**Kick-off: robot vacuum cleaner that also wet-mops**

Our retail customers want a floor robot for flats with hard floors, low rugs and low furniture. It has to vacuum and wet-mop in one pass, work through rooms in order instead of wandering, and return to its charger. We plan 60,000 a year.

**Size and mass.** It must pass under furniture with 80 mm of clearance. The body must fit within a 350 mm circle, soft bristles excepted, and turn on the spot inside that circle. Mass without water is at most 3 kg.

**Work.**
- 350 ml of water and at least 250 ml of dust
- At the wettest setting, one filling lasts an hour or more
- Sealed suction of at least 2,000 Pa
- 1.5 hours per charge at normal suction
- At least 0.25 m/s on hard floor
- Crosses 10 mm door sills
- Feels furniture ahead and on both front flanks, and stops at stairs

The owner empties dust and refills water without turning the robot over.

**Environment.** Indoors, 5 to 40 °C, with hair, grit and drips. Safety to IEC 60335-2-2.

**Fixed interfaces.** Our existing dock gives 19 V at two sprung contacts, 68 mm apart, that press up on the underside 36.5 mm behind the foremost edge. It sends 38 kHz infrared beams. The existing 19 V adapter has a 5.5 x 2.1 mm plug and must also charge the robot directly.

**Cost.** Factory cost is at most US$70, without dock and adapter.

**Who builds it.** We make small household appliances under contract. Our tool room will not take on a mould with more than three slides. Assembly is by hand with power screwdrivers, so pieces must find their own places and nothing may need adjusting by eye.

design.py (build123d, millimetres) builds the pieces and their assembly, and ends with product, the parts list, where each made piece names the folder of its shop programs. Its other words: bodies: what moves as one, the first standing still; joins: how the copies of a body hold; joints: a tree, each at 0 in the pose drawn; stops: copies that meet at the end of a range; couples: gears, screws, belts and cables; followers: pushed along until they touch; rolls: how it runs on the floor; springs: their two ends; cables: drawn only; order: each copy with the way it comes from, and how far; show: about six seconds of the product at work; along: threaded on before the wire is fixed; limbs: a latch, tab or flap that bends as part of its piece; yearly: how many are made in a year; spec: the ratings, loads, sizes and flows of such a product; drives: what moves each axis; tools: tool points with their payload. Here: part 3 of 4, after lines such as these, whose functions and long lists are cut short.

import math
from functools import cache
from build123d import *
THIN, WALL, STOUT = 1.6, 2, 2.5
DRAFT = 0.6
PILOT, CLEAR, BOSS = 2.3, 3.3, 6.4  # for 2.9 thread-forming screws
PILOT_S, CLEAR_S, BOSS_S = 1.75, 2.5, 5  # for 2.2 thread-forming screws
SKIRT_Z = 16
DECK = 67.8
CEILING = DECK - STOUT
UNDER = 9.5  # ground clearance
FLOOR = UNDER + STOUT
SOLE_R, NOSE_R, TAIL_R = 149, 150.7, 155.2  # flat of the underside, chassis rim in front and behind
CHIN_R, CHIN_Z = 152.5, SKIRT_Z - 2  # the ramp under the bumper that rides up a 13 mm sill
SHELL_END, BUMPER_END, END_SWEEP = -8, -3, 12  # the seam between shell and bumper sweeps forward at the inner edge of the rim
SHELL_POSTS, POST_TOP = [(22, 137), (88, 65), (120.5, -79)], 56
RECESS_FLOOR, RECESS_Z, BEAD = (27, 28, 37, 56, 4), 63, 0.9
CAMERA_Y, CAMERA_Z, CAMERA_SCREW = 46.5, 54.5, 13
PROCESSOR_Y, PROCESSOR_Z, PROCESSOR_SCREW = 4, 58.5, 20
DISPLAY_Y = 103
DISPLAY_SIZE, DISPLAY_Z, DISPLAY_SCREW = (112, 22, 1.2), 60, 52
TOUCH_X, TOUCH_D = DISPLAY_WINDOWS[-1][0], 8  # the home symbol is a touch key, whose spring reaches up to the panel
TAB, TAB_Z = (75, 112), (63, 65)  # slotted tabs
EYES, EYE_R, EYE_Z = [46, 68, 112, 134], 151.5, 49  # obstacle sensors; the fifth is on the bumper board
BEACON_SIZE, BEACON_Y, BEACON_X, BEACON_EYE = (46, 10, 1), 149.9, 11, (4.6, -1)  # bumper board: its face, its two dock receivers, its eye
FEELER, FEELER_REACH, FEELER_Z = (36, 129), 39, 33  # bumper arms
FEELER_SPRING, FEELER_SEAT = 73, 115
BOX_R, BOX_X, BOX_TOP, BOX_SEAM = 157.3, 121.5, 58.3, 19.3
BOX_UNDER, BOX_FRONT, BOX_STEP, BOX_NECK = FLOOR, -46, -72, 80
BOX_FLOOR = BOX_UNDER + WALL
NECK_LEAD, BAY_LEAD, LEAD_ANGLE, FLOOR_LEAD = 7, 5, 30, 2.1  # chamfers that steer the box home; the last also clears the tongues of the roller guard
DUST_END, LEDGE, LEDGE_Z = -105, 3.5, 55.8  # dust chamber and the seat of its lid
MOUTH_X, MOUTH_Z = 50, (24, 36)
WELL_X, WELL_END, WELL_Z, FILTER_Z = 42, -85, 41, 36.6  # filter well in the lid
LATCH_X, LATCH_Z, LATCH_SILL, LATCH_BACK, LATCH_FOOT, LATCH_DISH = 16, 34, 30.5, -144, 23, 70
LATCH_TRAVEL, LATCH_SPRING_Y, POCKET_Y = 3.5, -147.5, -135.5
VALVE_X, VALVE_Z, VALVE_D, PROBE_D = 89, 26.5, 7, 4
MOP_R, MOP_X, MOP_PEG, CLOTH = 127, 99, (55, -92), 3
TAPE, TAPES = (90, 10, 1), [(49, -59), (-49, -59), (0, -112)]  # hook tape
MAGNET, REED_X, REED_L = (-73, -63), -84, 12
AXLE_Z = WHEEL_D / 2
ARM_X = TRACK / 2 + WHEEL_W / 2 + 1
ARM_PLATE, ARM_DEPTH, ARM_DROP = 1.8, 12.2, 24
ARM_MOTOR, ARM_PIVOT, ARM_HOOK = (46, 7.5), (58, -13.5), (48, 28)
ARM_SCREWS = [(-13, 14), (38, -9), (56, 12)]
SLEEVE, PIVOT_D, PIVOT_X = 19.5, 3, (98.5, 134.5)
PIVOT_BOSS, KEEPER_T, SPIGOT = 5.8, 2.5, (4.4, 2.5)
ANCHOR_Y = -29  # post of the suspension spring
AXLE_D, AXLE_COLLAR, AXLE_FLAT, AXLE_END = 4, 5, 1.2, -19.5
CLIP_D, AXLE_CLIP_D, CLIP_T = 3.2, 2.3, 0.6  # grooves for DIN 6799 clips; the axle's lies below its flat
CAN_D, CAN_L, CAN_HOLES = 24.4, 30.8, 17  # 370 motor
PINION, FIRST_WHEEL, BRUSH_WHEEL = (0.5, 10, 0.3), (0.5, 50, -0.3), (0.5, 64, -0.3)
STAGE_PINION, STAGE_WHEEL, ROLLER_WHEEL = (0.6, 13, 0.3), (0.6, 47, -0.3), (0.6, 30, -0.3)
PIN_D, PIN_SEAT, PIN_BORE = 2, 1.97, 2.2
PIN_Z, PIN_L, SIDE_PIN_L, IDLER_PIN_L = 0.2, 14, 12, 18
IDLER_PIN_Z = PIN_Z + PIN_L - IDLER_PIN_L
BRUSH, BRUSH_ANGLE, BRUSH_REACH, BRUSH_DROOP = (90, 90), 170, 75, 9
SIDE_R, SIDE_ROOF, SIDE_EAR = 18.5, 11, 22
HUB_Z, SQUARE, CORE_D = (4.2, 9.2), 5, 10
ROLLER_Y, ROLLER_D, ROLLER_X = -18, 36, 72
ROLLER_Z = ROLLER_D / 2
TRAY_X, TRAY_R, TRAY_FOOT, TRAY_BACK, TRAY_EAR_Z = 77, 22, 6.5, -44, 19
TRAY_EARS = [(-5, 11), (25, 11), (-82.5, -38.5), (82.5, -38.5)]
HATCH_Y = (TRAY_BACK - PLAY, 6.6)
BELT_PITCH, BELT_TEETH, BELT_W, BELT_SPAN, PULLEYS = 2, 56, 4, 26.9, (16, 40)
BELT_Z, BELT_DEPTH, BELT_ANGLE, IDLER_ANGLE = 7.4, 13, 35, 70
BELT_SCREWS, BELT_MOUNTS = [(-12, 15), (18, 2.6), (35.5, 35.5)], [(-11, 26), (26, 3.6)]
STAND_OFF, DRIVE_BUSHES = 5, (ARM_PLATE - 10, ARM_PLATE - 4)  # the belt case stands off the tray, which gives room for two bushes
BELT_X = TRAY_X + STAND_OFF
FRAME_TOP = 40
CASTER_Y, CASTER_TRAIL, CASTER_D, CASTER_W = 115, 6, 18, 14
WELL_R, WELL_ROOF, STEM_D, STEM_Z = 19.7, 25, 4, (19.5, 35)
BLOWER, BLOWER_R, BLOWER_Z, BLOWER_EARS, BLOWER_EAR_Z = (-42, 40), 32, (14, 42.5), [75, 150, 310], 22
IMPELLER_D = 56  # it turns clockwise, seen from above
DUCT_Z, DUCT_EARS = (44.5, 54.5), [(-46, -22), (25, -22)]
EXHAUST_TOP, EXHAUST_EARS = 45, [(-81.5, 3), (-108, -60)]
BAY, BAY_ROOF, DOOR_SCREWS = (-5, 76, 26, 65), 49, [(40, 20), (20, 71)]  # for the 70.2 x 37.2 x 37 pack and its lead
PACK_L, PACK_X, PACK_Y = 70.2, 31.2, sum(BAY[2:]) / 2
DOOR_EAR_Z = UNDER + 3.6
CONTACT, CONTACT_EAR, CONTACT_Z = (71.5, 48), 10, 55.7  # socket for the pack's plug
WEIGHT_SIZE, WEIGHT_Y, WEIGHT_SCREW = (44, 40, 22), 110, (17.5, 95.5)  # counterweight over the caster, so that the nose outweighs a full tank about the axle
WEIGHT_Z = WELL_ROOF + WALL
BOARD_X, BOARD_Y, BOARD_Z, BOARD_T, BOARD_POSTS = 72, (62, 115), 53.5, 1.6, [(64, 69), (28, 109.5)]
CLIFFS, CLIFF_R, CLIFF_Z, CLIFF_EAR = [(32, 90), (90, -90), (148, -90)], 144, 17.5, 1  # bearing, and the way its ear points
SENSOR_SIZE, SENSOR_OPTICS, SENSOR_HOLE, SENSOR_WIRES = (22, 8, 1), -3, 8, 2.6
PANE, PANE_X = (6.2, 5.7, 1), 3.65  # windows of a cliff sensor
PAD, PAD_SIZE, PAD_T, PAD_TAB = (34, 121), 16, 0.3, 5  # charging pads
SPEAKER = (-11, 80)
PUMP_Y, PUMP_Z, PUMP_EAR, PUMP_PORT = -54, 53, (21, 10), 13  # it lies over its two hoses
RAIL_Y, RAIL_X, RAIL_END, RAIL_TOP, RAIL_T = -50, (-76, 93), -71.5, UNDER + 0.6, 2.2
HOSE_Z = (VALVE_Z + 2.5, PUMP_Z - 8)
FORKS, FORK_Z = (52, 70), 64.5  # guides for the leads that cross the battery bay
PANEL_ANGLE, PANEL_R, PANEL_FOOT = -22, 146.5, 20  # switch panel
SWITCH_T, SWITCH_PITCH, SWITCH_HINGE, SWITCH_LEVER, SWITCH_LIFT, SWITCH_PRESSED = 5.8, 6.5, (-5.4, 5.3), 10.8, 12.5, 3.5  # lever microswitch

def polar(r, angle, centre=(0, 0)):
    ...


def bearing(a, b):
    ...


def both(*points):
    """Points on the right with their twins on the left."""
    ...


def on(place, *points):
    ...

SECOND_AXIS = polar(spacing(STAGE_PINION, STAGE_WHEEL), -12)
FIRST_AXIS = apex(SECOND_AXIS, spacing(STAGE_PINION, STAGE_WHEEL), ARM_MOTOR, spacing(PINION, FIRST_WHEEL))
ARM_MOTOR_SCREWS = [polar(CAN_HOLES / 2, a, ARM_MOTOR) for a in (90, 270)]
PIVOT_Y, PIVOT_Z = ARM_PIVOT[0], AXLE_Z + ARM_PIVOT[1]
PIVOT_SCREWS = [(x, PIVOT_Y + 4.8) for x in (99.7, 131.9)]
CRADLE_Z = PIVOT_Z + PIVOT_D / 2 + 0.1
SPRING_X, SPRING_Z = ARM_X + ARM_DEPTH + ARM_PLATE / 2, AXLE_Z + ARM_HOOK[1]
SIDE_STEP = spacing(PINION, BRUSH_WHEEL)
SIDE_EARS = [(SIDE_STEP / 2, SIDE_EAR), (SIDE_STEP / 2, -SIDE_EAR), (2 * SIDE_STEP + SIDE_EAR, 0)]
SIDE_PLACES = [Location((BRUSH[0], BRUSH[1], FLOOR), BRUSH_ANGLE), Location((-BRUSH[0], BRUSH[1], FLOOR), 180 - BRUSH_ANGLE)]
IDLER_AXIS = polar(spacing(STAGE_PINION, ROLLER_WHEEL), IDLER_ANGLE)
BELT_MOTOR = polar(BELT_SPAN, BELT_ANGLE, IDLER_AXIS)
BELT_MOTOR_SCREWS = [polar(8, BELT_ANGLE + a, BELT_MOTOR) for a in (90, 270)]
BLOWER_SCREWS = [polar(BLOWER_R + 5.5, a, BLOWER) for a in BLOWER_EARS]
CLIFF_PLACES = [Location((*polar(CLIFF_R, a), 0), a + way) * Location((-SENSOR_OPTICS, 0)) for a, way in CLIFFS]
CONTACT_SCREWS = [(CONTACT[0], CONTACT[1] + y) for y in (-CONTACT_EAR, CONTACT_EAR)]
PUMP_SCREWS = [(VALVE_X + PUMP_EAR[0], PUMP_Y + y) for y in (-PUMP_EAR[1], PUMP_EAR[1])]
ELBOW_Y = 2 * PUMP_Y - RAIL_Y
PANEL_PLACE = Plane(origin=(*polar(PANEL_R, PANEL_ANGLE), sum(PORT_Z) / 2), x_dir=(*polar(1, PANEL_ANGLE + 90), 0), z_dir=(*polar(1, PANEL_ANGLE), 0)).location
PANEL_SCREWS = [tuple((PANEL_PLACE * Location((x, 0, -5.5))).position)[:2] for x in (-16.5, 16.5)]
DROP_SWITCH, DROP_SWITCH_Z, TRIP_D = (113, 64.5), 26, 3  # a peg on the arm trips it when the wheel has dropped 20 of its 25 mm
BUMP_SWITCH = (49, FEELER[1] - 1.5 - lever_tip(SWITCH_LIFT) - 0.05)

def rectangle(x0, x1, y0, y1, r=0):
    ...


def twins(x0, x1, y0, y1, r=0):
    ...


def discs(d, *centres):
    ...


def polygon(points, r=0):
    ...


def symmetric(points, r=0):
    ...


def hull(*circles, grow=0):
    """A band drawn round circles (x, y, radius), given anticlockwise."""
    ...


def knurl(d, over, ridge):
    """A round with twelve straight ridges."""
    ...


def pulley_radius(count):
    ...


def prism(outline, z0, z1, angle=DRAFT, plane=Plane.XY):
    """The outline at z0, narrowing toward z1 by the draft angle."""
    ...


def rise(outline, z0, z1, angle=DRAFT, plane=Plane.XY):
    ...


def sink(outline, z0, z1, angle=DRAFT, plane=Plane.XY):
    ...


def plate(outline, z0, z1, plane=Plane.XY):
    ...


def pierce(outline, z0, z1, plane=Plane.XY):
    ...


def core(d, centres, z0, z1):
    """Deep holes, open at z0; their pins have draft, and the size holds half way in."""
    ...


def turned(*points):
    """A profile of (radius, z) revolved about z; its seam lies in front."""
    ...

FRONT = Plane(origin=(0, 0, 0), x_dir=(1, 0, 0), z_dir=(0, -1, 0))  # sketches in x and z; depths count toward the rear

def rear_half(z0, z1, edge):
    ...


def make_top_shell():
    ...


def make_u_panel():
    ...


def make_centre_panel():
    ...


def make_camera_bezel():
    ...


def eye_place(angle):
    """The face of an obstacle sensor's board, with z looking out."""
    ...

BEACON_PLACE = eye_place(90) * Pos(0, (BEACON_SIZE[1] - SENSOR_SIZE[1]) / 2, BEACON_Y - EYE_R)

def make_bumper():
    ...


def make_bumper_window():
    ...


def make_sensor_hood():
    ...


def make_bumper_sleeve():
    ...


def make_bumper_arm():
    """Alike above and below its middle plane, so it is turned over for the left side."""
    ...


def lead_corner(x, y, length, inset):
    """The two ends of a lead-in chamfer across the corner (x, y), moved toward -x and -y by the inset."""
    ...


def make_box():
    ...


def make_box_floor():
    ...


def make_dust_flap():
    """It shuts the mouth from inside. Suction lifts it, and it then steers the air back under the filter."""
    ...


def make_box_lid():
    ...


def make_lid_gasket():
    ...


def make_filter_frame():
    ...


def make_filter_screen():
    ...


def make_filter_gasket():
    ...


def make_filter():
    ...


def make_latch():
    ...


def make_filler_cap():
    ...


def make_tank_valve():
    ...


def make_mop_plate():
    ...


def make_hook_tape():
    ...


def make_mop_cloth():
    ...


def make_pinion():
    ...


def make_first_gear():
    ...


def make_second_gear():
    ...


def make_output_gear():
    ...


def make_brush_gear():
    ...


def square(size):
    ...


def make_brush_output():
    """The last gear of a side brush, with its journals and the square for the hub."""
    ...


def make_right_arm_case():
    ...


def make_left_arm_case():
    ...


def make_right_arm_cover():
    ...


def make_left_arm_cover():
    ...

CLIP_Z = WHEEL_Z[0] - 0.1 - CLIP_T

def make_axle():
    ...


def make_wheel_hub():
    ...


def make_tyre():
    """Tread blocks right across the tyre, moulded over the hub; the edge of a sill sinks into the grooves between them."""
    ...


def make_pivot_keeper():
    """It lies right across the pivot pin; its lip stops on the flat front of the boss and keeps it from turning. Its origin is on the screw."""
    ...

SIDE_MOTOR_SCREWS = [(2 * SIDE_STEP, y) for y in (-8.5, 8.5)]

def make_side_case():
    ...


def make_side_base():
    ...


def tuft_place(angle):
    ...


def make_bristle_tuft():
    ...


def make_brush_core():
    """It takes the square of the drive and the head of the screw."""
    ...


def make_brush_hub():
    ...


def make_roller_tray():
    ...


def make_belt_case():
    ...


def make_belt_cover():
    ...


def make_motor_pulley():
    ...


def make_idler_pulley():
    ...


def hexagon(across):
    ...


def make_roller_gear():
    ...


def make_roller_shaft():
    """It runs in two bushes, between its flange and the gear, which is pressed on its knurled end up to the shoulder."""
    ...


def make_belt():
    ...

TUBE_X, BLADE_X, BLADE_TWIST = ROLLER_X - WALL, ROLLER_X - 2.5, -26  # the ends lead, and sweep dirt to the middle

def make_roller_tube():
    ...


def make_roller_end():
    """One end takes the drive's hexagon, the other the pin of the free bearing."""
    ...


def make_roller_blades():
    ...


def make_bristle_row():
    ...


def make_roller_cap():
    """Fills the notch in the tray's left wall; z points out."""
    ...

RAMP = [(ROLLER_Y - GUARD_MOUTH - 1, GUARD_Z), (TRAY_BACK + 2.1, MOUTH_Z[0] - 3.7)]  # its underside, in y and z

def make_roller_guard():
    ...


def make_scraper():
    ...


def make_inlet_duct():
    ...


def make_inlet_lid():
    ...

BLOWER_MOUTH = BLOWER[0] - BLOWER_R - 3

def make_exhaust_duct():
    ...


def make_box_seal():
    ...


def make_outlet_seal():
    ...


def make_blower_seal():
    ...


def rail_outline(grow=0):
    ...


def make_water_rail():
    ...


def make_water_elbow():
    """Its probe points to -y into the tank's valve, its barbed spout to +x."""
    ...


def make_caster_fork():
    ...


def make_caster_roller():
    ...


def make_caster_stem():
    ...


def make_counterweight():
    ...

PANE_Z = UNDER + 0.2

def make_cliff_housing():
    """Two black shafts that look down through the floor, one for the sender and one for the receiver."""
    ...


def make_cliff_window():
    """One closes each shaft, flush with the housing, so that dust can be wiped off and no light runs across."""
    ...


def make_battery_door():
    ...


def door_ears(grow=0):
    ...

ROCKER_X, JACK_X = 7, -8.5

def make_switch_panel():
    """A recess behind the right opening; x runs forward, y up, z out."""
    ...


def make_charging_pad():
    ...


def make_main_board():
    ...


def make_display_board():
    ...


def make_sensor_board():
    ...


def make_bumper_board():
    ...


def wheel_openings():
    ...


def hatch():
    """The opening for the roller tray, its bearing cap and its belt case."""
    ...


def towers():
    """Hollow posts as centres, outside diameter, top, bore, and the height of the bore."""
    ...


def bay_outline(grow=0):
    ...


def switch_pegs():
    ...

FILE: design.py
def make_chassis():
    caster = (0, CASTER_Y)
    with BuildPart() as tail:
        add(turned((0, UNDER), (SOLE_R, UNDER), (TAIL_R, SKIRT_Z - 0.5), (TAIL_R - 0.1, SKIRT_Z + 3), (TAIL_R - 1.8, SKIRT_Z + 3), (TAIL_R - 1.9, SKIRT_Z + 0.4), (SOLE_R - 0.8, FLOOR), (0, FLOOR)))
        add(rear_half(UNDER, 30, SHELL_END), mode=Mode.INTERSECT)
    with BuildPart() as chassis:
        add(turned((0, UNDER), (SOLE_R, UNDER), (CHIN_R, CHIN_Z - 0.8), (CHIN_R - 0.1, CHIN_Z), (NOSE_R - 0.1, CHIN_Z), (NOSE_R - 0.2, SKIRT_Z + 2), (SOLE_R + 0.1, SKIRT_Z + 2), (SOLE_R, FLOOR), (0, FLOOR)))
        pierce(rectangle(-170, 170, -170, SHELL_END - 1), UNDER, 30)
        add(tail.part)
        # Front frame behind the bumper, with gaps for its arms
        frame = turned((SOLE_R, FLOOR), (NOSE_R, FLOOR - 0.3), (NOSE_R - 0.3, FRAME_TOP), (SOLE_R + 0.3, FRAME_TOP))
        add(frame & prism(rectangle(-66, 66, 75, 160) + twins(83, 123.5, 75, 160) + twins(130, 160, SHELL_END + 1, 44), UNDER, FRAME_TOP + 1))
        # Bay of the box: two ledges, a front ledge and the side walls
        sink(rectangle(-BOX_X - 0.5, BOX_X + 0.5, -170, -80), 30, FLOOR)
        pierce(rectangle(-BOX_NECK, BOX_NECK, -170, RAIL_END - 2, 6), UNDER, FLOOR)
        walls = (box_outline_open(2.4) - box_outline_open(0.5)) & twins(BOX_NECK, 170, -170, TRAY_BACK - 0.5) & discs(2 * TAIL_R - 3)
        rise(walls, FLOOR, BOX_TOP)
        sink(rectangle(VALVE_X - 2.6, VALVE_X + 2.6, BOX_STEP - 1, BOX_STEP + 5), BOX_TOP + 1, VALVE_Z)
        pierce(discs(4.5, (VALVE_X, VALVE_Z)), -BOX_STEP + 1, -BOX_STEP - 5, FRONT)
        # Wheel wells, pivot cradles
        rise(twins(101.2, 103.4, -38.8, 22) + twins(101.2, ARM_X + 3, -38.8, -36.6), FLOOR, 60)
        for x in (ARM_X - SLEEVE - 2.8, ARM_X + 3.2):
            rise(twins(x, x + 2.6, PIVOT_Y - 4, PIVOT_Y + 5), FLOOR, CRADLE_Z)
        rise(Sketch() + [Pos(p) * square(PIVOT_BOSS) for p in both(*PIVOT_SCREWS)], FLOOR, CRADLE_Z)
        for side in (1, -1):
            pierce(hull((PIVOT_Y, PIVOT_Z, 1.6), (PIVOT_Y, PIVOT_Z + 3, 1.64)), side * (PIVOT_X[0] - 0.1), side * (PIVOT_X[1] + 0.1), Plane.YZ)
        # Battery bay, caster well, posts
        rise(bay_outline(2), FLOOR, BAY_ROOF + 1.7)
        rise(discs(2 * WELL_R + 3.8, caster), FLOOR, WELL_ROOF + WALL)
        rise(discs(9, caster), WELL_ROOF + WALL, STEM_Z[1])
        for centres, d, top, bore, depth in towers():
            rise(discs(d, *centres), FLOOR, top)
        rise(discs(4.7, *both(FEELER)), FEELER_Z, FEELER_Z + SWITCH_T + 0.2)
        rise(discs(3.4, *both((SPRING_X, ANCHOR_Y))), SPRING_Z - 3.3, CEILING - 0.4)
        plate(door_ears(1.8) - bay_outline(), FLOOR, FLOOR + 1.5)
        # Bosses, with their height and pilot holes
        bosses = [(TRAY_EARS, BOSS - 0.4, TRAY_EAR_Z, PILOT), (BLOWER_SCREWS, BOSS, BLOWER_EAR_Z - 3, PILOT), (on(SIDE_PLACES[0], *SIDE_EARS) + on(SIDE_PLACES[1], *SIDE_EARS), BOSS_S, FLOOR + SIDE_ROOF, PILOT_S),
                  ([on(p, (SENSOR_HOLE + 0.1, 0))[0] for p in CLIFF_PLACES], BOSS_S, CLIFF_Z - CLIFF_EAR, PILOT_S), (PANEL_SCREWS, BOSS_S, PANEL_FOOT, PILOT_S), (both(WEIGHT_SCREW), BOSS, WEIGHT_Z, PILOT)]
        for centres, d, top, pilot in bosses:
            rise(discs(d, *centres), FLOOR, top)
        rise(discs(10.4, *DOOR_SCREWS) - bay_outline(), FLOOR, DOOR_EAR_Z + 1.5)
        rise(discs(BOSS_S, *DOOR_SCREWS), DOOR_EAR_Z, DOOR_EAR_Z + 7.2)
        rise(discs(BOSS_S, *CONTACT_SCREWS), BAY_ROOF + 1, CONTACT_Z)
        rise(Sketch() + [rectangle(x - 1, x + 1, y - 0.8, y + 0.8) for x in FORKS for y in (BAY[2] - 0.6, BAY[2] + 4.6)], BAY_ROOF + 1, FORK_Z)
        for centres, top in switch_pegs():
            rise(discs(4, *centres), FLOOR, top)
            plate(discs(1.9, *centres), top, top + SWITCH_T)
        # Pockets of the bumper springs, speaker ring, nipple of the water rail
        rise(twins(FEELER_SPRING - 4.3, FEELER_SPRING + 4.3, FEELER_SEAT - 1.7, FEELER_SEAT + 4), FLOOR, FEELER_Z + SWITCH_T)
        sink(twins(FEELER_SPRING - 2.7, FEELER_SPRING + 2.7, FEELER_SEAT, FEELER_SEAT + 5), FEELER_Z + SWITCH_T, FLOOR)
        seat = FEELER_Z + SWITCH_T / 2 - 2.55
        rise(twins(FEELER_SPRING - 3.5, FEELER_SPRING + 3.5, FEELER_SEAT - 0.5, FEELER_SEAT + 2.2), FLOOR, seat)
        plate(discs(22.6, SPEAKER) - discs(20.2, SPEAKER), FLOOR, FLOOR + 3)
        rise(discs(6.2, (VALVE_X, RAIL_Y)), FLOOR, NIPPLE_Z[0])
        rise(discs(NIPPLE_D, (VALVE_X, RAIL_Y)), *NIPPLE_Z)
        # Girders round the openings, ribs on the floor, and the baffle of the blower
        rise(rectangle(BAY[1] + 1, 102, 23, 25), FLOOR, 26)
        rise(rectangle(84.6, 86.6, 24, 61.5) + rectangle(-86.6, -84.6, 27, 61.5), FLOOR, 19)  # low, so that the leads of a dropped wheel clear them
        rise(rectangle(-77, 74, HATCH_Y[1] + 3, HATCH_Y[1] + 5) + twins(85, 123, 36.2, 38) + twins(101.2, 103.4, 21, 37) + twins(91, 102, PIVOT_Y + 3, PIVOT_Y + 4.8), FLOOR, TRAY_EAR_Z - 1)
        rise(Sketch() + [rectangle(x, x + 1.6, HATCH_Y[1] + 4, BAY[2] - 1) for x in (9, 55, 70)] + [rectangle(x, x + 1.6, BAY[3] + 1, end) for x, end in ((6, 95), (29, 95))]
             + twins(26, 33, 132.5, 134.1) + twins(39, 66, 128.2, 129.8) + twins(127, 150, -38.4, -36.8), FLOOR, FLOOR + 6)
        rise(rectangle(BLOWER_MOUTH - 0.2, BLOWER_MOUTH + 1.4, 8, 25), FLOOR, BLOWER_Z[0] + 4.7)  # shuts the exhaust duct under the blower
        ring = discs(2 * BLOWER_R + 8.4, BLOWER) - discs(2 * BLOWER_R + 4, BLOWER)
        rise(ring & polygon([BLOWER, *[polar(60, a, BLOWER) for a in (88, 116)]]), FLOOR, BLOWER_Z[1])
        # Hollows from below
        stops = Sketch() + [rectangle(BAY[0] - 0.8, BAY[0] + 0.8, y - 0.7, y + 0.7) for y in (BAY[2] + 12, BAY[3] - 12)]  # ribs that hold the pack, and leave room for its lead
        stops += [rectangle(PACK_X + PACK_L / 2 + 0.3, PACK_X + PACK_L / 2 + 1.7, y - 4, y + 4) for y in BAY[2:]]
        stops += [rectangle(x - 0.7, x + 0.7, y - 0.45, y + 0.45) for x in (PACK_X - 24, PACK_X + 24) for y in BAY[2:]]
        sink(bay_outline() - stops, UNDER, BAY_ROOF, 0.5)
        pierce(door_ears(0.2) + (bay_outline(-0.3) & rectangle(PACK_X + 30, BAY[1] - 3, 0, 99)), UNDER, UNDER + 1.8)
        pierce(rail_outline(0.1), UNDER, RAIL_TOP)
        pierce(discs(7.3, *DOOR_SCREWS), UNDER, DOOR_EAR_Z)
        core(PILOT_S, DOOR_SCREWS, DOOR_EAR_Z, DOOR_EAR_Z + 5.8)
        sink(discs(2 * WELL_R, caster), UNDER, WELL_ROOF)
        for centres, d, top, bore, depth in towers():
            sink(discs(bore, *centres), UNDER, depth)
        # Holes from above
        for centres, d, top, pilot in bosses:
            core(pilot, centres, top, FLOOR - 1)
        core(STEM_D + 0.25, [caster], STEM_Z[1], WELL_ROOF)
        pierce(discs(BOSS + 0.1, *both(*SHELL_POSTS)), POST_TOP, POST_TOP + 1)
        pierce(discs(CLEAR, *both(*SHELL_POSTS)), POST_TOP - 3, POST_TOP)
        core(PILOT, both(*BOARD_POSTS), BOARD_Z, BOARD_Z - 8.8)
        core(PILOT, both(*PIVOT_SCREWS), CRADLE_Z, FLOOR - 1)
        core(PILOT_S, both(FEELER), FEELER_Z + SWITCH_T + 0.2, FEELER_Z - 1)
        core(PILOT_S, EXHAUST_EARS, EXHAUST_TOP - THIN, EXHAUST_TOP - 8.2)
        core(PILOT_S, PUMP_SCREWS, PUMP_Z - 0.8, PUMP_Z - 7.4)
        core(PILOT_S, CONTACT_SCREWS, CONTACT_Z, CONTACT_Z - 5.6)
        core(3, [(VALVE_X, RAIL_Y)], UNDER, NIPPLE_Z[0] - 1.2)
        core(1.3, [(VALVE_X, RAIL_Y)], NIPPLE_Z[0] - 1.2, NIPPLE_Z[1])
        pierce(Sketch() + [rectangle(x, x + 3, BAY[2] + 7, BAY[3] - 7, 1) for x in range(3, 37, 7)] + Pos(CONTACT) * rectangle(-3.4, 3.4, -6.7, 6.7), BAY_ROOF, BAY_ROOF + 2)
        with BuildSketch() as openings:
            add([wheel_openings(), hatch(), discs(11.2, *both(BRUSH)), discs(2, SPEAKER, *[polar(r, a, SPEAKER) for r, n in ((3.6, 60), (7, 30)) for a in range(0, 360, n)])])
            add([p * rectangle(SENSOR_OPTICS - 8.1, SENSOR_OPTICS + 8.1, -4.1, 4.1, 1) for p in CLIFF_PLACES])
            add([twins(PAD[0] + way * (PAD_SIZE / 2 - PAD_T - 0.05), PAD[0] + way * (PAD_SIZE / 2 + 0.7), PAD[1] - PAD_TAB / 2 - 0.1, PAD[1] + PAD_TAB / 2 + 0.1) for way in (1, -1)])
        pierce(openings.sketch, UNDER, FLOOR)
    return chassis.part


NIPPLE_Z, NIPPLE_D = (HOSE_Z[0], HOSE_Z[0] + 5.5), 3.6  # stretches the hose by a fifth; the pump stands on the hose and keeps it on


def box_outline_open(grow):
    """The room that the box sweeps as it is drawn out."""
    x, step = BOX_X + grow, BOX_STEP + grow + 1
    mouth = [(-u, -v) for u, v in lead_corner(-BOX_NECK, -BOX_STEP - 1, BAY_LEAD, grow)]
    return symmetric([(x, -170), (x, -90 + 0.4 * grow), (104 + 0.4 * grow, step), *mouth[::-1], (BOX_NECK + grow, 0)])


# Bought parts


def screw(d, length, head, high, point):
    with BuildPart() as s:
        add(turned((0, -length), (d / 2 - point / 2, -length), (d / 2, point - length), (d / 2, 0), (head / 2, 0), (head / 2, high * 0.55), (head / 3, high), (0, high)))
        pierce(rectangle(-d / 2, d / 2, -0.25, 0.25) + rectangle(-0.25, 0.25, -d / 2, d / 2), high / 2, high)
    return s.part


def tube(outside, bore, length):
    with BuildPart() as t:
        plate(discs(outside) - discs(bore) if bore else discs(outside), 0, length)
    return t.part


def dowel(d, length):
    with BuildPart() as pin:
        Cylinder(d / 2, length, align=(Align.CENTER, Align.CENTER, Align.MIN))
        chamfer(pin.edges().filter_by(GeomType.CIRCLE), d / 10)
    return pin.part


def make_caster_pin():
    with BuildPart() as pin:
        add(dowel(PIN_D, 20).moved(Pos(0, 0, -10)))
        plate(knurl(PIN_D, PIN_D + 0.16, 0.3), 7.4, 9.7)
    return pin.part


def make_clip(groove, outside, mouth):
    with BuildPart() as clip:
        plate(discs(outside) - discs(groove) - polygon([(0, mouth / 2), (0, -mouth / 2), (5, -mouth / 2 - 0.35), (5, mouth / 2 + 0.35)]), 0, CLIP_T)
    return clip.part


def motor_can(d, length, boss, shaft, holes, thread, encoder=False, high=1.6, tabs=3.5):
    """A brushed motor: its face on z = 0, the can below."""
    with BuildPart() as can:
        add(turned((shaft / 2 + 0.05, high), (boss / 2, high), (boss / 2, 0), (d / 2 - 0.6, 0), (d / 2, -0.6), (d / 2, -length), (shaft / 2 + 0.05, -length)))
        pierce(discs(thread, *both((holes / 2, 0))), -3, 0)
        plate(twins(d / 2 - 3.6, d / 2 - 3.1, -1, 1), -length - (2 if encoder else tabs), -length)  # terminals
        if encoder:
            plate(discs(d - 1) - discs(shaft + 1), -length - 2.6, -length - 1.6)  # Hall board with its two sensors
            plate(rectangle(7, 8.6, -2, 2) + rectangle(-2, 2, 7, 8.6), -length - 6, -length - 2.6)
    return can.part


def motor_shaft(d, over, out, length, encoder=False):
    with BuildPart() as shaft:
        plate(discs(d), -length - (6 if encoder else 0), out)
        plate(knurl(d + 0.008, over, 0.3), 3.2, out - 1)
        if encoder:
            plate(discs(13), -length - 6, -length - 3.4)  # magnetic disc
    return shaft.part


def make_blower():
    z0, z1 = BLOWER_Z
    mouth = (-BLOWER_R - 3, -10, 8 - BLOWER[1], 25 - BLOWER[1])
    with BuildPart() as blower:
        plate(discs(2 * BLOWER_R) + rectangle(*mouth), z0 + 5, z1)
        plate(discs(30), z0, z0 + 5)
        plate(Sketch() + [hull((*polar(BLOWER_R + 5.5, a), 4.8), (*polar(BLOWER_R - 4, a), 5.5)) for a in BLOWER_EARS], BLOWER_EAR_Z, BLOWER_EAR_Z + WALL)
        pierce(discs(2 * BLOWER_R - 4) + rectangle(mouth[0], mouth[1], mouth[2] + 1.5, mouth[3] - 1.5), z0 + 7, z1 - 1.8)
        plate(discs(26), z0 + 7, z0 + 14)  # motor
        pierce(discs(3.1), z0 + 2, z0 + 14)
        pierce(discs(26), z1 - 2, z1)
        pierce(discs(6.4, *[polar(BLOWER_R + 5.5, a) for a in BLOWER_EARS]), z0, z1)
    return blower.part


def make_impeller():
    z0, z1 = BLOWER_Z[0] + 14.5, BLOWER_Z[1] - 2.3
    with BuildPart() as impeller:
        plate(discs(IMPELLER_D), z0, z0 + 1.2)
        plate(discs(3), BLOWER_Z[0] + 2.2, z0 + 4)
        with PolarLocations(0, 9):
            plate(polygon([(11, 0), (12, 0), (19, 11), (19, 20.5), (18, 20.5), (18, 11.3)]), z0 + 1.2, z1 - 1)
        plate(discs(IMPELLER_D) - discs(25), z1 - 1, z1)
    return impeller.part


def make_blower_mount():
    with BuildPart() as mount:
        add(turned((2, -3), (4.5, -3), (4.5, 0), (3.2, 0), (3.2, WALL), (4.5, WALL), (4.5, WALL + 1), (2, WALL + 1)))
    return mount.part


def make_pump():
    """A peristaltic micro pump; its two ports point to -x at z = 0, and its two ears lie square to them."""
    ports, (along, across) = [(RAIL_Y - PUMP_Y, 0), (ELBOW_Y - PUMP_Y, 0)], PUMP_EAR
    with BuildPart() as pump:
        plate(discs(12), -24, -9)
        plate(hull((-across, -along, 2.8), (across, -along, 2.8)) - discs(CLEAR_S, (-across, -along), (across, -along)), -0.8, 0.8, Plane.YZ)
        plate(discs(16), -9, 4)
        plate(discs(NIPPLE_D, *ports), -PUMP_PORT, -5, Plane.YZ)
        pierce(discs(1.6, *ports), -PUMP_PORT, 0, Plane.YZ)
        pierce(discs(11), -2.5, 2.5)
        pierce(discs(2.1), -8, 4)
    return pump.part


def make_pump_rotor():
    with BuildPart() as rotor:
        plate(discs(2), -7.9, 4)
        plate(discs(5) + discs(4, *[polar(3.2, a) for a in (0, 120, 240)]), -2.3, 2.3)
    return rotor.part


def make_battery():
    """Four 18650 cells under shrink film, with a protection board at the end where the lead leaves."""
    with BuildPart() as pack:
        plate(rectangle(-18.6, 18.6, 0, 37, 9.2), -PACK_L / 2, PACK_L / 2, Plane.YZ)
    return pack.part


PLUG_SEAT, PLUG_L = -1.5, 11


def plug_outline(grow=0):
    """A rib on one side keys it."""
    return rectangle(-2 - grow, 1.4 + grow, -5.3 - grow, 5.3 + grow) + rectangle(0, 2.2 + grow, 1 - grow, 3 + grow)


def make_battery_plug():
    with BuildPart() as plug:
        plate(plug_outline(), -PLUG_L, 0)
    return plug.part


def make_battery_contact():
    """The socket for the pack's plug; its ears lie on z = 0, and its mouth looks down through the roof of the bay."""
    face = BAY_ROOF - CONTACT_Z
    with BuildPart() as contact:
        plate(rectangle(-3.2, 3.2, -6.5, 6.5), face, 3.3)
        plate(hull((0, -CONTACT_EAR, 2.5), (0, CONTACT_EAR, 2.5)) - discs(CLEAR_S, (0, -CONTACT_EAR), (0, CONTACT_EAR)), 0, 1.5)
        pierce(plug_outline(-0.01), face, PLUG_SEAT)
    return contact.part


def make_camera():
    with BuildPart() as camera:
        plate(rectangle(-17, 17, -11, 11, 1.5) - discs(CLEAR_S, *both((CAMERA_SCREW, 0))), 0, 1)
        plate(square(9), 1, 4)
        plate(discs(7.6), 4, 7.4)
    return camera.part


def make_processor():
    """The board that maps the room from the camera's pictures; its heat sink hangs below."""
    with BuildPart() as module:
        plate(rectangle(-24, 24, -15, 15, 2) - discs(CLEAR_S, *both((PROCESSOR_SCREW, 0))), 0, 1.2)
        plate(rectangle(2, 16, -4, 10), -1.2, 0)
        plate(rectangle(1, 16.5, -8, 14), -3.7, -1.2)
        plate(Sketch() + [rectangle(x, x + 1.5, -8, 14) for x in (1, 4.5, 8, 11.5, 15)], -13, -3.7)
        plate(rectangle(-16, -8, -15, -10.5) + rectangle(-8, 8, -6, 4), 1.2, 3)
    return module.part


def make_speaker():
    with BuildPart() as speaker:
        add(turned((0, 1), (8.3, 0.6), (8.3, 0), (10, 0), (10, 1.6), (7.5, 2.4), (5, 2.4), (5, 4), (0, 4)))
    return speaker.part


def make_switch_case():
    with BuildPart() as case:
        plate(rectangle(-6.4, 6.4, -1.5, 5, 0.4) - discs(2, *both((SWITCH_PITCH / 2, 0))), 0, SWITCH_T)
        pierce(discs(1.3, SWITCH_HINGE), 1.2, SWITCH_T - 1.2)
        plate(twins(4.8, 5.3, -5, -1.5) + rectangle(-0.25, 0.25, -5, -1.5), 2.3, 3.5)
    return case.part


def make_switch_lever():
    with BuildPart() as lever:
        plate(discs(1.2) + rectangle(0, SWITCH_LEVER, -0.15, 0.15), 1.3, SWITCH_T - 1.3)
    return lever.part


def make_rocker_housing():
    with BuildPart() as housing:
        plate(rectangle(-7.5, 7.5, -5.25, 5.25, 1), 0, 1.5)
        plate(rectangle(-6.6, 6.6, -4.1, 4.1), -10.5, 0)
        for side in (1, -1):
            plate(polygon([(side * 6.55, -THIN + 0.4), (side * 7.3, -2.4), (side * 6.55, -6.8)]), -1.9, 1.9, FRONT)
        pierce(rectangle(-5.6, 5.6, -3.4, 3.4), -4, 1.5)
        pierce(discs(1.3, (0, 0.75)), -3.85, 3.85, FRONT)
        plate(rectangle(-0.4, 0.4, -1.4, 1.4) + rectangle(4.6, 5.4, -1.4, 1.4), -16.5, -10.5)
    return housing.part


def make_rocker():
    with BuildPart() as rocker:
        plate(discs(10.9) & polygon([(0, 1.05), (5.45, 2.1), (5.45, -2), (-5.45, -2), (-5.45, 2.1)]), -3.25, 3.25, FRONT)
        plate(discs(1.2), -3.8, 3.8, FRONT)
    return rocker.part


def make_jack():
    with BuildPart() as jack:
        add(turned((0, -13), (3.25, -13), (3.25, -8), (4, -8), (4, 0), (5, 0), (5, 2), (2.8, 2), (2.8, -7), (1, -7), (1, 0.5), (0, 0.5)))
    return jack.part


def make_jack_nut():
    with BuildPart() as nut:
        plate(hexagon(10) - discs(8), 0, 2)
    return nut.part


def make_reed_switch():
    """It stands upright, along the field of the magnet in the box: 6 mT at 11 mm."""
    with BuildPart() as reed:
        plate(rectangle(-1.5, 1.5, -1.75, 1.75, 0.5), 0, REED_L)
    return reed.part


# Places

SIDES = (1, -1)
ARM_PLACES = {s: Plane(origin=(s * ARM_X, 0, AXLE_Z), x_dir=(0, s, 0), z_dir=(s, 0, 0)).location for s in SIDES}
BELT_PLACE = Plane(origin=(BELT_X, ROLLER_Y, ROLLER_Z), x_dir=(0, 1, 0), z_dir=(1, 0, 0)).location
ROLLER_PLACE = BELT_PLACE * Pos(0, 0, -BELT_X)
OVER = Rot(180, 0, 0)
HOOK_Y = (ANCHOR_Y + 1.7, ARM_HOOK[0] - 4.3)
FEELER_BACK = FEELER[1] - 1.5


def in_arm(side, point=(0, 0), z=0, turn=0):
    return ARM_PLACES[side] * Location((side * point[0], point[1], z), turn)


def meshed(turn, driver, at, follower, to):
    """The angle at which a follower's gap faces its driver's tooth."""
    way = bearing(at, to)
    return way + 180 - (0.5 - (way - turn) * driver[1] / 360) * 360 / follower[1]


def arm_turns(side):
    motor, first, second = [(side * x, y) for x, y in (ARM_MOTOR, FIRST_AXIS, SECOND_AXIS)]
    a = meshed(0, PINION, motor, FIRST_WHEEL, first)
    b = meshed(a, STAGE_PINION, first, STAGE_WHEEL, second)
    return a, b, meshed(b, STAGE_PINION, second, STAGE_WHEEL, (0, 0))


BRUSH_GEAR_TURN = meshed(0, PINION, (2 * SIDE_STEP, 0), BRUSH_WHEEL, (SIDE_STEP, 0))
BRUSH_TURN = meshed(BRUSH_GEAR_TURN, PINION, (SIDE_STEP, 0), BRUSH_WHEEL, (0, 0))

BELT_SLOPE = math.degrees(math.asin((pulley_radius(PULLEYS[0]) - pulley_radius(PULLEYS[1])) / BELT_SPAN))
PULLEY_TURN = BELT_ANGLE + 270 - BELT_SLOPE
IDLER_TURN = PULLEY_TURN + math.degrees(BELT_SPAN * math.cos(math.radians(BELT_SLOPE)) / pulley_radius(PULLEYS[1]))
ROLLER_TURN = meshed(IDLER_TURN, STAGE_PINION, IDLER_AXIS, ROLLER_WHEEL, (0, 0))
BRUSH_PLACES = [p * Location((0, 0, -FLOOR), BRUSH_TURN) for p in SIDE_PLACES]
SWITCH_PLACES = [place for (x, y), z in ((DROP_SWITCH, DROP_SWITCH_Z), (BUMP_SWITCH, FEELER_Z)) for place in (Pos(x, y, z), Pos(-x, y, z + SWITCH_T) * Rot(0, 180, 0))]
BLADE_PLACE = ROLLER_PLACE * Rot(0, 0, 90)
SCRAPER_PLACE = Pos(0, *RAMP[0]) * Rot(bearing(*RAMP), 0, 0)
ROCKER_PLACE = PANEL_PLACE * Location((ROCKER_X, 0, 0), 90)
PUMP_PLACE = Plane(origin=(VALVE_X, PUMP_Y, PUMP_Z), x_dir=(0, 0, 1), z_dir=(-1, 0, 0)).location
DUST_FLAP_PLACE = Pos(0, BOX_FRONT - THIN - 0.1, BOX_SEAM) * Rot(90 + DRAFT, 0, 0) * Pos(0, MOUTH_Z[1] - BOX_SEAM)
FORWARD = Rot(-90, 0, 0)  # turns z to +y

if __name__ == "__main__":
    small, medium = screw(2.2, 6.5, 4.2, 1.83, 1.76), screw(2.2, 9.5, 4.2, 1.83, 1.76)
    large, long = screw(2.9, 9.5, 5.5, 2.41, 2.32), screw(2.9, 13, 5.5, 2.41, 2.32)
    m3, m25 = screw(3, 4, 5.6, 2.4, 0.3), screw(2.5, 4, 5, 2.1, 0.3)
    pinion, clip, tuft, sensor = make_pinion(), make_clip(AXLE_CLIP_D, 6, 1.94), make_bristle_tuft(), make_sensor_board()
    first_gear, second_gear, output_gear, axle, hub, tyre = make_first_gear(), make_second_gear(), make_output_gear(), make_axle(), make_wheel_hub(), make_tyre()
    side_case, side_base, brush_gear, brush_output, brush_hub = make_side_case(), make_side_base(), make_brush_gear(), make_brush_output(), make_brush_hub()
    wheel_motor, wheel_shaft = motor_can(CAN_D, CAN_L, 6.4, 2, CAN_HOLES, 3, True), motor_shaft(2, 2.06, 8.5, CAN_L, True)
    side_motor, side_shaft = motor_can(32, 19.5, 6.4, 2, 17, 2.5), motor_shaft(2, 2.06, 8, 19.5)
    switch_case, switch_lever, pad, cliff, hood = make_switch_case(), make_switch_lever(), make_charging_pad(), make_cliff_housing(), make_sensor_hood()
    feeler, sleeve, roller_end, bristles, mount, hose = make_bumper_arm(), make_bumper_sleeve(), make_roller_end(), make_bristle_row(), make_blower_mount(), tube(4.6, 3, HOSE_Z[1] - HOSE_Z[0])
    keeper, brush_core, pane, tape = make_pivot_keeper(), make_brush_core(), make_cliff_window(), make_hook_tape()
    roller = ROLLER_PLACE * Rot(0, 0, ROLLER_TURN)
    caster = Pos(0, CASTER_Y - CASTER_TRAIL, CASTER_D / 2) * Rot(0, 90, 0)
    side_top = SIDE_ROOF + THIN
    assembly = Compound(children=[
        Location() * make_chassis(),  # Chassis-1
        Location() * make_top_shell(),  # Top shell-1
        Location() * make_u_panel(),  # U panel-1
        Location() * make_centre_panel(),  # Centre panel-1
        *[Pos(*p, POST_TOP - WALL) * OVER * large for p in both(*SHELL_POSTS)],  # Shell screw
        Location() * make_camera_bezel(),  # Camera bezel-1
        Pos(0, CAMERA_Y, RECESS_Z - 0.7) * tube(14, 0, 0.7),  # Camera window-1
        Pos(0, CAMERA_Y, CAMERA_Z) * make_camera(),  # Camera-1
        *[Pos(*p, CAMERA_Z) * OVER * small for p in both((CAMERA_SCREW, CAMERA_Y))],  # Camera screw
        Pos(0, PROCESSOR_Y, PROCESSOR_Z) * make_processor(),  # Processor-1
        *[Pos(*p, PROCESSOR_Z) * OVER * small for p in both((PROCESSOR_SCREW, PROCESSOR_Y))],  # Processor screw
        Pos(0, DISPLAY_Y, DISPLAY_Z) * make_display_board(),  # Display board-1
        *[Pos(*p, DISPLAY_Z) * OVER * small for p in both((DISPLAY_SCREW, DISPLAY_Y))],  # Display screw
        Pos(TOUCH_X, DISPLAY_Y, DISPLAY_Z + DISPLAY_SIZE[2]) * tube(TOUCH_D, TOUCH_D - 0.8, DECK - DISPLAY_Z - DISPLAY_SIZE[2]),  # Touch spring-1
        Location() * make_bumper(),  # Bumper-1
        Location() * make_bumper_window(),  # Bumper window-1
        *[eye_place(a) * Pos(0, 0, -SENSOR_SIZE[2]) * sensor for a in EYES],  # Obstacle sensor
        BEACON_PLACE * Pos(0, 0, -BEACON_SIZE[2]) * make_bumper_board(),  # Bumper board-1
        *[p * hood for p in (*map(eye_place, EYES), BEACON_PLACE * Pos(BEACON_EYE))],  # Sensor hood
        *[Pos(*p, TAB_Z[0]) * sleeve for p in both(TAB)],  # Bumper sleeve
        *[Pos(*p, TAB_Z[0] - 6.6) * OVER * large for p in both(TAB)],  # Sleeve screw
        *[Pos(s * FEELER[0], FEELER[1], FEELER_Z + SWITCH_T / 2) * Rot(0, 90 - 90 * s, 0) * feeler for s in SIDES],  # Bumper arm
        *[Pos(*p, FEELER_Z + SWITCH_T + 0.2) * tube(6, 2.7, 0.5) for p in both(FEELER)],  # Arm washer
        *[Pos(*p, FEELER_Z + SWITCH_T + 0.7) * small for p in both(FEELER)],  # Bumper arm screw
        *[Pos(*p, FEELER_Z + SWITCH_T / 2) * FORWARD * tube(5, 4.2, FEELER_BACK - FEELER_SEAT) for p in both((FEELER_SPRING, FEELER_SEAT))],  # Bumper spring
        *[p * switch_case for p in SWITCH_PLACES],  # Microswitch
        *[p * Location(SWITCH_HINGE, SWITCH_LIFT) * switch_lever for p in SWITCH_PLACES],  # Microswitch lever
        Location() * make_box(),  # Box-1
        Location() * make_box_floor(),  # Box floor-1
        DUST_FLAP_PLACE * make_dust_flap(),  # Dust flap-1
        Location() * make_box_lid(),  # Box lid-1
        Pos(0, 0, LEDGE_Z) * make_lid_gasket(),  # Lid gasket-1
        Location() * make_filter_frame(),  # Filter frame-1
        Pos(0, 0, FILTER_Z + 1.2) * make_filter_screen(),  # Filter screen-1
        Pos(0, 0, FILTER_Z + 1.5) * make_filter(),  # Filter-1
        Pos(0, 0, WELL_Z + 3) * make_filter_gasket(),  # Filter gasket-1
        Location() * make_latch(),  # Latch-1
        Pos(0, LATCH_SPRING_Y, BOX_FLOOR) * tube(5, 4, LATCH_Z - BOX_FLOOR),  # Latch spring-1
        Location() * make_filler_cap(),  # Filler cap-1
        Pos(VALVE_X, BOX_STEP, VALVE_Z) * FORWARD * make_tank_valve(),  # Tank valve-1
        Pos(*MAGNET, BOX_FLOOR) * tube(6, 0, 3),  # Magnet-1
        Location() * make_mop_plate(),  # Mop plate-1
        *[Pos(*p, CLOTH) * tape for p in TAPES],  # Hook tape
        Location() * make_mop_cloth(),  # Mop cloth-1
        in_arm(1) * make_right_arm_case(),  # Right arm case-1
        in_arm(-1) * make_left_arm_case(),  # Left arm case-1
        in_arm(1) * make_right_arm_cover(),  # Right arm cover-1
        in_arm(-1) * make_left_arm_cover(),  # Left arm cover-1
        *[in_arm(s, p, ARM_DEPTH + ARM_PLATE) * medium for s in SIDES for p in ARM_SCREWS],  # Cover screw
        *[in_arm(s, ARM_MOTOR, 0, 90) * wheel_motor for s in SIDES],  # Wheel motor
        *[in_arm(s, ARM_MOTOR) * wheel_shaft for s in SIDES],  # Wheel motor shaft
        *[in_arm(s, p, ARM_PLATE) * m3 for s in SIDES for p in ARM_MOTOR_SCREWS],  # Wheel motor screw
        *[in_arm(s, ARM_MOTOR, 2.8) * pinion for s in SIDES],  # Pinion
        *[in_arm(s, FIRST_AXIS, 0, arm_turns(s)[0]) * first_gear for s in SIDES],  # First gear
        *[in_arm(s, SECOND_AXIS, 0, arm_turns(s)[1]) * second_gear for s in SIDES],  # Second gear
        *[in_arm(s, turn=arm_turns(s)[2]) * output_gear for s in SIDES],  # Output gear
        *[in_arm(s, p, PIN_Z) * dowel(PIN_D, PIN_L) for s in SIDES for p in (FIRST_AXIS, SECOND_AXIS)],  # Gear pin
        *[in_arm(s, z=z) * tube(8, AXLE_D, 4) for s in SIDES for z in (ARM_PLATE - 4, ARM_DEPTH)],  # Axle bush
        *[in_arm(s) * axle for s in SIDES],  # Axle
        *[in_arm(s) * hub for s in SIDES],  # Wheel hub
        *[in_arm(s) * tyre for s in SIDES],  # Tyre
        *[in_arm(s, z=CLIP_Z) * clip for s in SIDES],  # Axle clip
        *[in_arm(s, ARM_PIVOT, PIVOT_X[0] - ARM_X) * dowel(PIVOT_D, PIVOT_X[1] - PIVOT_X[0]) for s in SIDES],  # Pivot pin
        *[Pos(*p, CRADLE_Z) * keeper for p in both(*PIVOT_SCREWS)],  # Pivot keeper
        *[Pos(*p, CRADLE_Z + KEEPER_T) * large for p in both(*PIVOT_SCREWS)],  # Pivot screw
        *[Pos(*p, SPRING_Z) * FORWARD * tube(6, 4.6, HOOK_Y[1] - HOOK_Y[0]) for p in both((SPRING_X, HOOK_Y[0]))],  # Suspension spring
        *[p * side_case for p in SIDE_PLACES],  # Side case
        *[p * side_base for p in SIDE_PLACES],  # Side base
        *[p * Pos(*q, side_top) * medium for p in SIDE_PLACES for q in SIDE_EARS],  # Side case screw
        *[p * Location((2 * SIDE_STEP, 0, side_top), 90) * OVER * side_motor for p in SIDE_PLACES],  # Side motor
        *[p * Pos(2 * SIDE_STEP, 0, side_top) * OVER * side_shaft for p in SIDE_PLACES],  # Side motor shaft
        *[p * Pos(*q, SIDE_ROOF) * OVER * m25 for p in SIDE_PLACES for q in SIDE_MOTOR_SCREWS],  # Side motor screw
        *[p * Pos(2 * SIDE_STEP, 0, 4.8) * pinion for p in SIDE_PLACES],  # Pinion
        *[p * Pos(SIDE_STEP, 0, PIN_Z) * dowel(PIN_D, SIDE_PIN_L) for p in SIDE_PLACES],  # Brush gear pin
        *[p * Location((SIDE_STEP, 0), BRUSH_GEAR_TURN) * brush_gear for p in SIDE_PLACES],  # Brush gear
        *[p * Rot(0, 0, BRUSH_TURN) * brush_output for p in SIDE_PLACES],  # Brush output
        *[p * brush_core for p in BRUSH_PLACES],  # Brush core
        *[p * brush_hub for p in BRUSH_PLACES],  # Brush hub
        *[p * tuft_place(a) * tuft for p in BRUSH_PLACES for a in (0, 120, 240)],  # Bristle tuft
        *[p * Pos(0, 0, HUB_Z[0]) * OVER * small for p in BRUSH_PLACES],  # Brush screw
        Location() * make_roller_tray(),  # Roller tray-1
        *[Pos(*p, TRAY_EAR_Z + WALL) * large for p in TRAY_EARS],  # Tray screw
        BELT_PLACE * make_belt_case(),  # Belt case-1
        *[BELT_PLACE * Pos(*p, ARM_PLATE) * screw(2.2, 13, 4.2, 1.83, 1.76) for p in BELT_MOUNTS],  # Belt case screw
        BELT_PLACE * make_belt_cover(),  # Belt cover-1
        *[BELT_PLACE * Pos(*p, BELT_DEPTH + THIN) * small for p in BELT_SCREWS],  # Belt cover screw
        BELT_PLACE * Location(BELT_MOTOR, BELT_ANGLE + 90) * motor_can(27.7, 37.8, 10, 2.3, 16, 2.5, high=2, tabs=5),  # Roller motor-1
        BELT_PLACE * Pos(BELT_MOTOR) * motor_shaft(2.3, 2.46, 12, 37.8),  # Roller motor shaft-1
        *[BELT_PLACE * Pos(*p, ARM_PLATE) * m25 for p in BELT_MOTOR_SCREWS],  # Roller motor screw
        BELT_PLACE * Location(BELT_MOTOR, PULLEY_TURN) * make_motor_pulley(),  # Motor pulley-1
        BELT_PLACE * Location(IDLER_AXIS, IDLER_TURN) * make_idler_pulley(),  # Idler pulley-1
        BELT_PLACE * Pos(*IDLER_AXIS, IDLER_PIN_Z) * dowel(PIN_D, IDLER_PIN_L),  # Idler pin-1
        BELT_PLACE * Location((*BELT_MOTOR, BELT_Z), BELT_ANGLE + 180) * make_belt(),  # Belt-1
        *[BELT_PLACE * Pos(0, 0, z) * tube(8, AXLE_D, 4) for z in DRIVE_BUSHES],  # Drive bush
        BELT_PLACE * Rot(0, 0, ROLLER_TURN) * make_roller_shaft(),  # Roller shaft-1
        BELT_PLACE * Rot(0, 0, ROLLER_TURN) * make_roller_gear(),  # Roller gear-1
        roller * make_roller_tube(),  # Roller tube-1
        roller * Pos(0, 0, TUBE_X) * OVER * roller_end,  # Roller end-1
        roller * Pos(0, 0, -TUBE_X) * roller_end,  # Roller end-2
        BLADE_PLACE * make_roller_blades(),  # Roller blades-1
        *[BLADE_PLACE * Rot(0, 0, a) * bristles for a in (0, 180)],  # Bristle row
        roller * Pos(0, 0, -TRAY_X - 1) * dowel(3, 20),  # Roller pin-1
        ROLLER_PLACE * Pos(0, 0, WALL - TRAY_X) * Rot(0, 180, 0) * make_roller_cap(),  # Roller cap-1
        ROLLER_PLACE * Pos(0, 0, 0.5 - TRAY_X) * tube(6, 3, 4),  # Cap bush-1
        Location() * make_roller_guard(),  # Roller guard-1
        SCRAPER_PLACE * make_scraper(),  # Scraper-1
        Pos(BLOWER) * make_blower(),  # Blower-1
        Pos(BLOWER) * make_impeller(),  # Impeller-1
        *[Pos(*p, BLOWER_EAR_Z) * mount for p in BLOWER_SCREWS],  # Blower mount
        *[Pos(*p, BLOWER_EAR_Z - 3) * tube(4, 3.1, 6) for p in BLOWER_SCREWS],  # Mount sleeve
        *[Pos(*p, BLOWER_EAR_Z + 3) * long for p in BLOWER_SCREWS],  # Blower screw
        Pos(*BLOWER, BLOWER_Z[1]) * make_blower_seal(),  # Blower seal-1
        Location() * make_inlet_duct(),  # Inlet duct-1
        Location() * make_inlet_lid(),  # Inlet lid-1
        *[Pos(*p, DUCT_Z[0] + THIN) * small for p in DUCT_EARS],  # Duct screw
        Location() * make_exhaust_duct(),  # Exhaust duct-1
        *[Pos(*p, EXHAUST_TOP) * small for p in EXHAUST_EARS],  # Duct screw
        FRONT.offset(-TRAY_BACK).location * make_box_seal(),  # Box seal-1
        FRONT.offset(-TRAY_BACK).location * make_outlet_seal(),  # Outlet seal-1
        PUMP_PLACE * make_pump(),  # Pump-1
        PUMP_PLACE * make_pump_rotor(),  # Pump rotor-1
        *[Pos(*p, PUMP_Z + 0.8) * small for p in PUMP_SCREWS],  # Pump screw
        Pos(VALVE_X, ELBOW_Y, VALVE_Z) * Rot(0, -90, 0) * make_water_elbow(),  # Water elbow-1
        *[Pos(VALVE_X, y, HOSE_Z[0]) * hose for y in (ELBOW_Y, RAIL_Y)],  # Hose
        Location() * make_water_rail(),  # Water rail-1
        Pos(0, CASTER_Y) * make_caster_fork(),  # Caster fork-1
        Pos(0, CASTER_Y) * make_caster_stem(),  # Caster stem-1
        Pos(0, CASTER_Y, STEM_Z[1] + 0.12) * make_clip(CLIP_D, 7, 2.7),  # Clip-1
        caster * make_caster_roller(),  # Caster roller-1
        caster * make_caster_pin(),  # Caster pin-1
        Pos(0, WEIGHT_Y, WEIGHT_Z) * make_counterweight(),  # Counterweight-1
        *[Pos(*p, WEIGHT_Z + WEIGHT_SIZE[2]) * screw(2.9, 32, 5.5, 2.41, 2.32) for p in both(WEIGHT_SCREW)],  # Weight screw
        *[p * cliff for p in CLIFF_PLACES],  # Cliff housing
        *[p * Pos(SENSOR_OPTICS + s * PANE_X, 0, PANE_Z) * pane for p in CLIFF_PLACES for s in SIDES],  # Cliff window
        *[p * Pos(0, 0, CLIFF_Z + SENSOR_SIZE[2]) * OVER * sensor for p in CLIFF_PLACES],  # Cliff sensor
        *[p * Pos(SENSOR_HOLE + 0.1, 0, CLIFF_Z + SENSOR_SIZE[2]) * small for p in CLIFF_PLACES],  # Cliff screw
        *[Pos(*p, UNDER) * pad for p in both(PAD)],  # Charging pad
        Pos(PACK_X, PACK_Y, UNDER + 1.8) * make_battery(),  # Battery-1
        Pos(*CONTACT, CONTACT_Z + PLUG_SEAT) * make_battery_plug(),  # Battery plug-1
        Location() * make_battery_door(),  # Battery door-1
        *[Pos(*p, DOOR_EAR_Z - THIN) * OVER * small for p in DOOR_SCREWS],  # Door screw
        Pos(*CONTACT, CONTACT_Z) * make_battery_contact(),  # Battery contact-1
        *[Pos(*p, CONTACT_Z + 1.5) * small for p in CONTACT_SCREWS],  # Contact screw
        Pos(0, 0, BOARD_Z) * make_main_board(),  # Main board-1
        *[Pos(*p, BOARD_Z + BOARD_T) * large for p in both(*BOARD_POSTS)],  # Board screw
        Pos(*SPEAKER, FLOOR) * make_speaker(),  # Speaker-1
        Pos(REED_X, MAGNET[1], FLOOR) * make_reed_switch(),  # Reed switch-1
        PANEL_PLACE * make_switch_panel(),  # Switch panel-1
        *[Pos(*p, PANEL_FOOT + THIN) * small for p in PANEL_SCREWS],  # Panel screw
        ROCKER_PLACE * make_rocker_housing(),  # Power switch-1
        ROCKER_PLACE * Pos(0, 0, 0.75) * Rot(0, 11, 0) * make_rocker(),  # Rocker-1
        PANEL_PLACE * Pos(JACK_X, 0) * make_jack(),  # Jack-1
        PANEL_PLACE * Pos(JACK_X, 0, -THIN - 2) * make_jack_nut(),  # Jack nut-1
    ])


# Product

X, Y, Z = [1, 0, 0], [0, 1, 0], [0, 0, 1]
BACK, DOWN, LEFT = [0, -1, 0], [0, 0, -1], [-1, 0, 0]
HANDS = [("right", 1, 1), ("left", -1, 2)]  # name, side, number of the copy


def n(name, *numbers):
    return [f"{name}-{k}" for k in numbers or [1]]


def share(name, k, count):
    """The k-th module's copies of a piece."""
    return n(name, *range((k - 1) * count + 1, k * count + 1))


def spot(place):
    return [round(v, 3) for v in place.position]


def way(place, direction=Z):
    return [round(v, 4) for v in (place * Pos(*direction)).position - place.position]


def made(name, material, finish, **more):
    return {name: {"folder": name.lower().replace(" ", "_"), "material": material, "finish": finish, **more}}


def unit(what, material, finish, grams, **more):
    return {"bought": what, "material": material, "finish": finish, "grams": grams, **more}


def tapped(d, pitch, apart):
    return [{"male": False, "d": d, "pitch": pitch, "from": [x, 0, 0], "to": [x, 0, -3]} for x in (-apart / 2, apart / 2)]


def hinge(name, parent, place, axis, **more):
    return {"name": name, "type": "hinge", "on": parent, "moves": name, "at": spot(place), "axis": axis, **more}


def put(copies, side=None, travel=40, **more):
    return {"put": copies, **({"from": side, "travel": travel} if side else {}), **more}


def group(name, *steps):
    return {"group": name, "steps": list(steps)}


def mesh(follows, drive, ratio, follower, driver):
    return {"follows": follows, "drive": drive, "ratio": ratio, "between": [follower, driver]}


BLACK, SHELL, WHITE, BLUE, YELLOW = "#1c1c1e plastic", "#303033 plastic", "#ece9df plastic", "#1f74bd plastic", "#f2b81c plastic"
WHEEL_MOTOR = "brushed DC motor 370, 12 V, 7000 rpm, 2.5 mN m, stall 1.2 A, knurled shaft, with Hall encoder"
SIDE_MOTOR = "brushed DC motor 500, 12 V, 5600 rpm, 1.2 mN m, stall 0.4 A, knurled shaft"
ROLLER_MOTOR = "brushed DC motor 385, 12 V, 9500 rpm, 8 mN m, stall 4.3 A, knurled shaft"
BLOWER_UNIT = "brushless DC motor with blower wheel and driver, 14.4 V 25 W, 20000 rpm, 2600 Pa"
PUMP_UNIT = "peristaltic micro pump with gear motor, 5 V 0.5 W, 4 ml/min"
MICROSWITCH = "lever microswitch 12.8 x 5.8, 30 V 1 A"
ROCKER_UNIT = "snap-in rocker switch KCD11, 24 V 6 A"

pieces = {
    **made("Chassis", "ABS", BLACK), **made("Top shell", "ABS", SHELL), **made("U panel", "ABS", "#4c4d50 paint"), **made("Centre panel", "acrylic", "#050506 plastic"),
    **made("Camera bezel", "ABS", "#2a2a2d plastic"), **made("Bumper", "ABS", SHELL), **made("Bumper window", "PC", "#120a0c plastic"),
    **made("Sensor hood", "ABS", BLACK), **made("Bumper sleeve", "acetal (POM)", WHITE), **made("Bumper arm", "acetal (POM)", WHITE),
    **made("Box", "ABS", BLUE), **made("Box floor", "ABS", BLUE), **made("Box lid", "ABS", BLUE), **made("Dust flap", "rubber NR", "#58595c rubber"), **made("Lid gasket", "foam", "grey foam"), **made("Filter frame", "ABS", WHITE),
    **made("Latch", "ABS", YELLOW), **made("Filler cap", "TPE", "#174f8c plastic"), **made("Filter gasket", "foam", "grey foam"), **made("Water elbow", "ABS", WHITE),
    **made("Mop plate", "ABS", BLACK), **made("Mop cloth", "fabric", "#8d9aa6 fabric"),
    **made("Right arm case", "ABS", BLACK), **made("Left arm case", "ABS", BLACK), **made("Right arm cover", "ABS", BLACK), **made("Left arm cover", "ABS", BLACK),
    **made("Pinion", "brass C360", "brass"), **made("First gear", "acetal (POM)", WHITE), **made("Second gear", "PA6", WHITE), **made("Output gear", "acetal (POM)", WHITE),
    **made("Axle", "stainless steel 304", "stainless steel"), **made("Wheel hub", "PA6-GF30", BLACK), **made("Tyre", "TPE", "#58595c rubber"), **made("Pivot keeper", "acetal (POM)", WHITE),
    **made("Side case", "PA6", BLACK), **made("Side base", "PA6", BLACK), **made("Brush gear", "PA6", WHITE), **made("Brush output", "acetal (POM)", WHITE), **made("Brush core", "ABS", BLACK), **made("Brush hub", "TPE", BLACK),
    **made("Roller tray", "ABS", BLACK), **made("Belt case", "PA6-GF30", BLACK), **made("Belt cover", "ABS", BLACK), **made("Motor pulley", "acetal (POM)", WHITE), **made("Idler pulley", "PA6", WHITE),
    **made("Roller gear", "acetal (POM)", WHITE), **made("Roller shaft", "stainless steel 304", "stainless steel"), **made("Roller tube", "ABS", BLACK), **made("Roller end", "ABS", YELLOW), **made("Roller blades", "rubber NR", "#58595c rubber"),
    **made("Roller cap", "ABS", YELLOW), **made("Roller guard", "ABS", YELLOW), **made("Scraper", "rubber NR", "#58595c rubber"),
    **made("Inlet duct", "ABS", BLACK), **made("Inlet lid", "ABS", BLACK), **made("Exhaust duct", "ABS", BLACK), **made("Box seal", "foam", "grey foam"), **made("Outlet seal", "foam", "grey foam"), **made("Blower seal", "foam", "grey foam"),
    **made("Water rail", "ABS", BLACK), **made("Caster fork", "acetal (POM)", BLACK), **made("Caster roller", "PA6", WHITE), **made("Caster stem", "cold-heading steel C10C", "zinc steel"),
    **made("Counterweight", "sintered steel", "blackened steel"), **made("Cliff housing", "ABS", BLACK), **made("Cliff window", "PC", "#120a0c plastic"),
    **made("Battery door", "ABS", BLACK), **made("Switch panel", "ABS", BLACK), **made("Charging pad", "brass C260", "nickel", set=True),
    **made("Suspension spring", "spring steel", "steel"), **made("Bumper spring", "stainless steel 304", "stainless steel"), **made("Latch spring", "stainless steel 304", "stainless steel"),
    **made("Touch spring", "spring steel", "tin"), **made("Main board", "FR4", "green"), **made("Display board", "FR4", "green"), **made("Bumper board", "FR4", "green"),
    **{name: {"folder": "sensor_board", "material": "FR4", "finish": "green"} for name in ("Cliff sensor", "Obstacle sensor")},
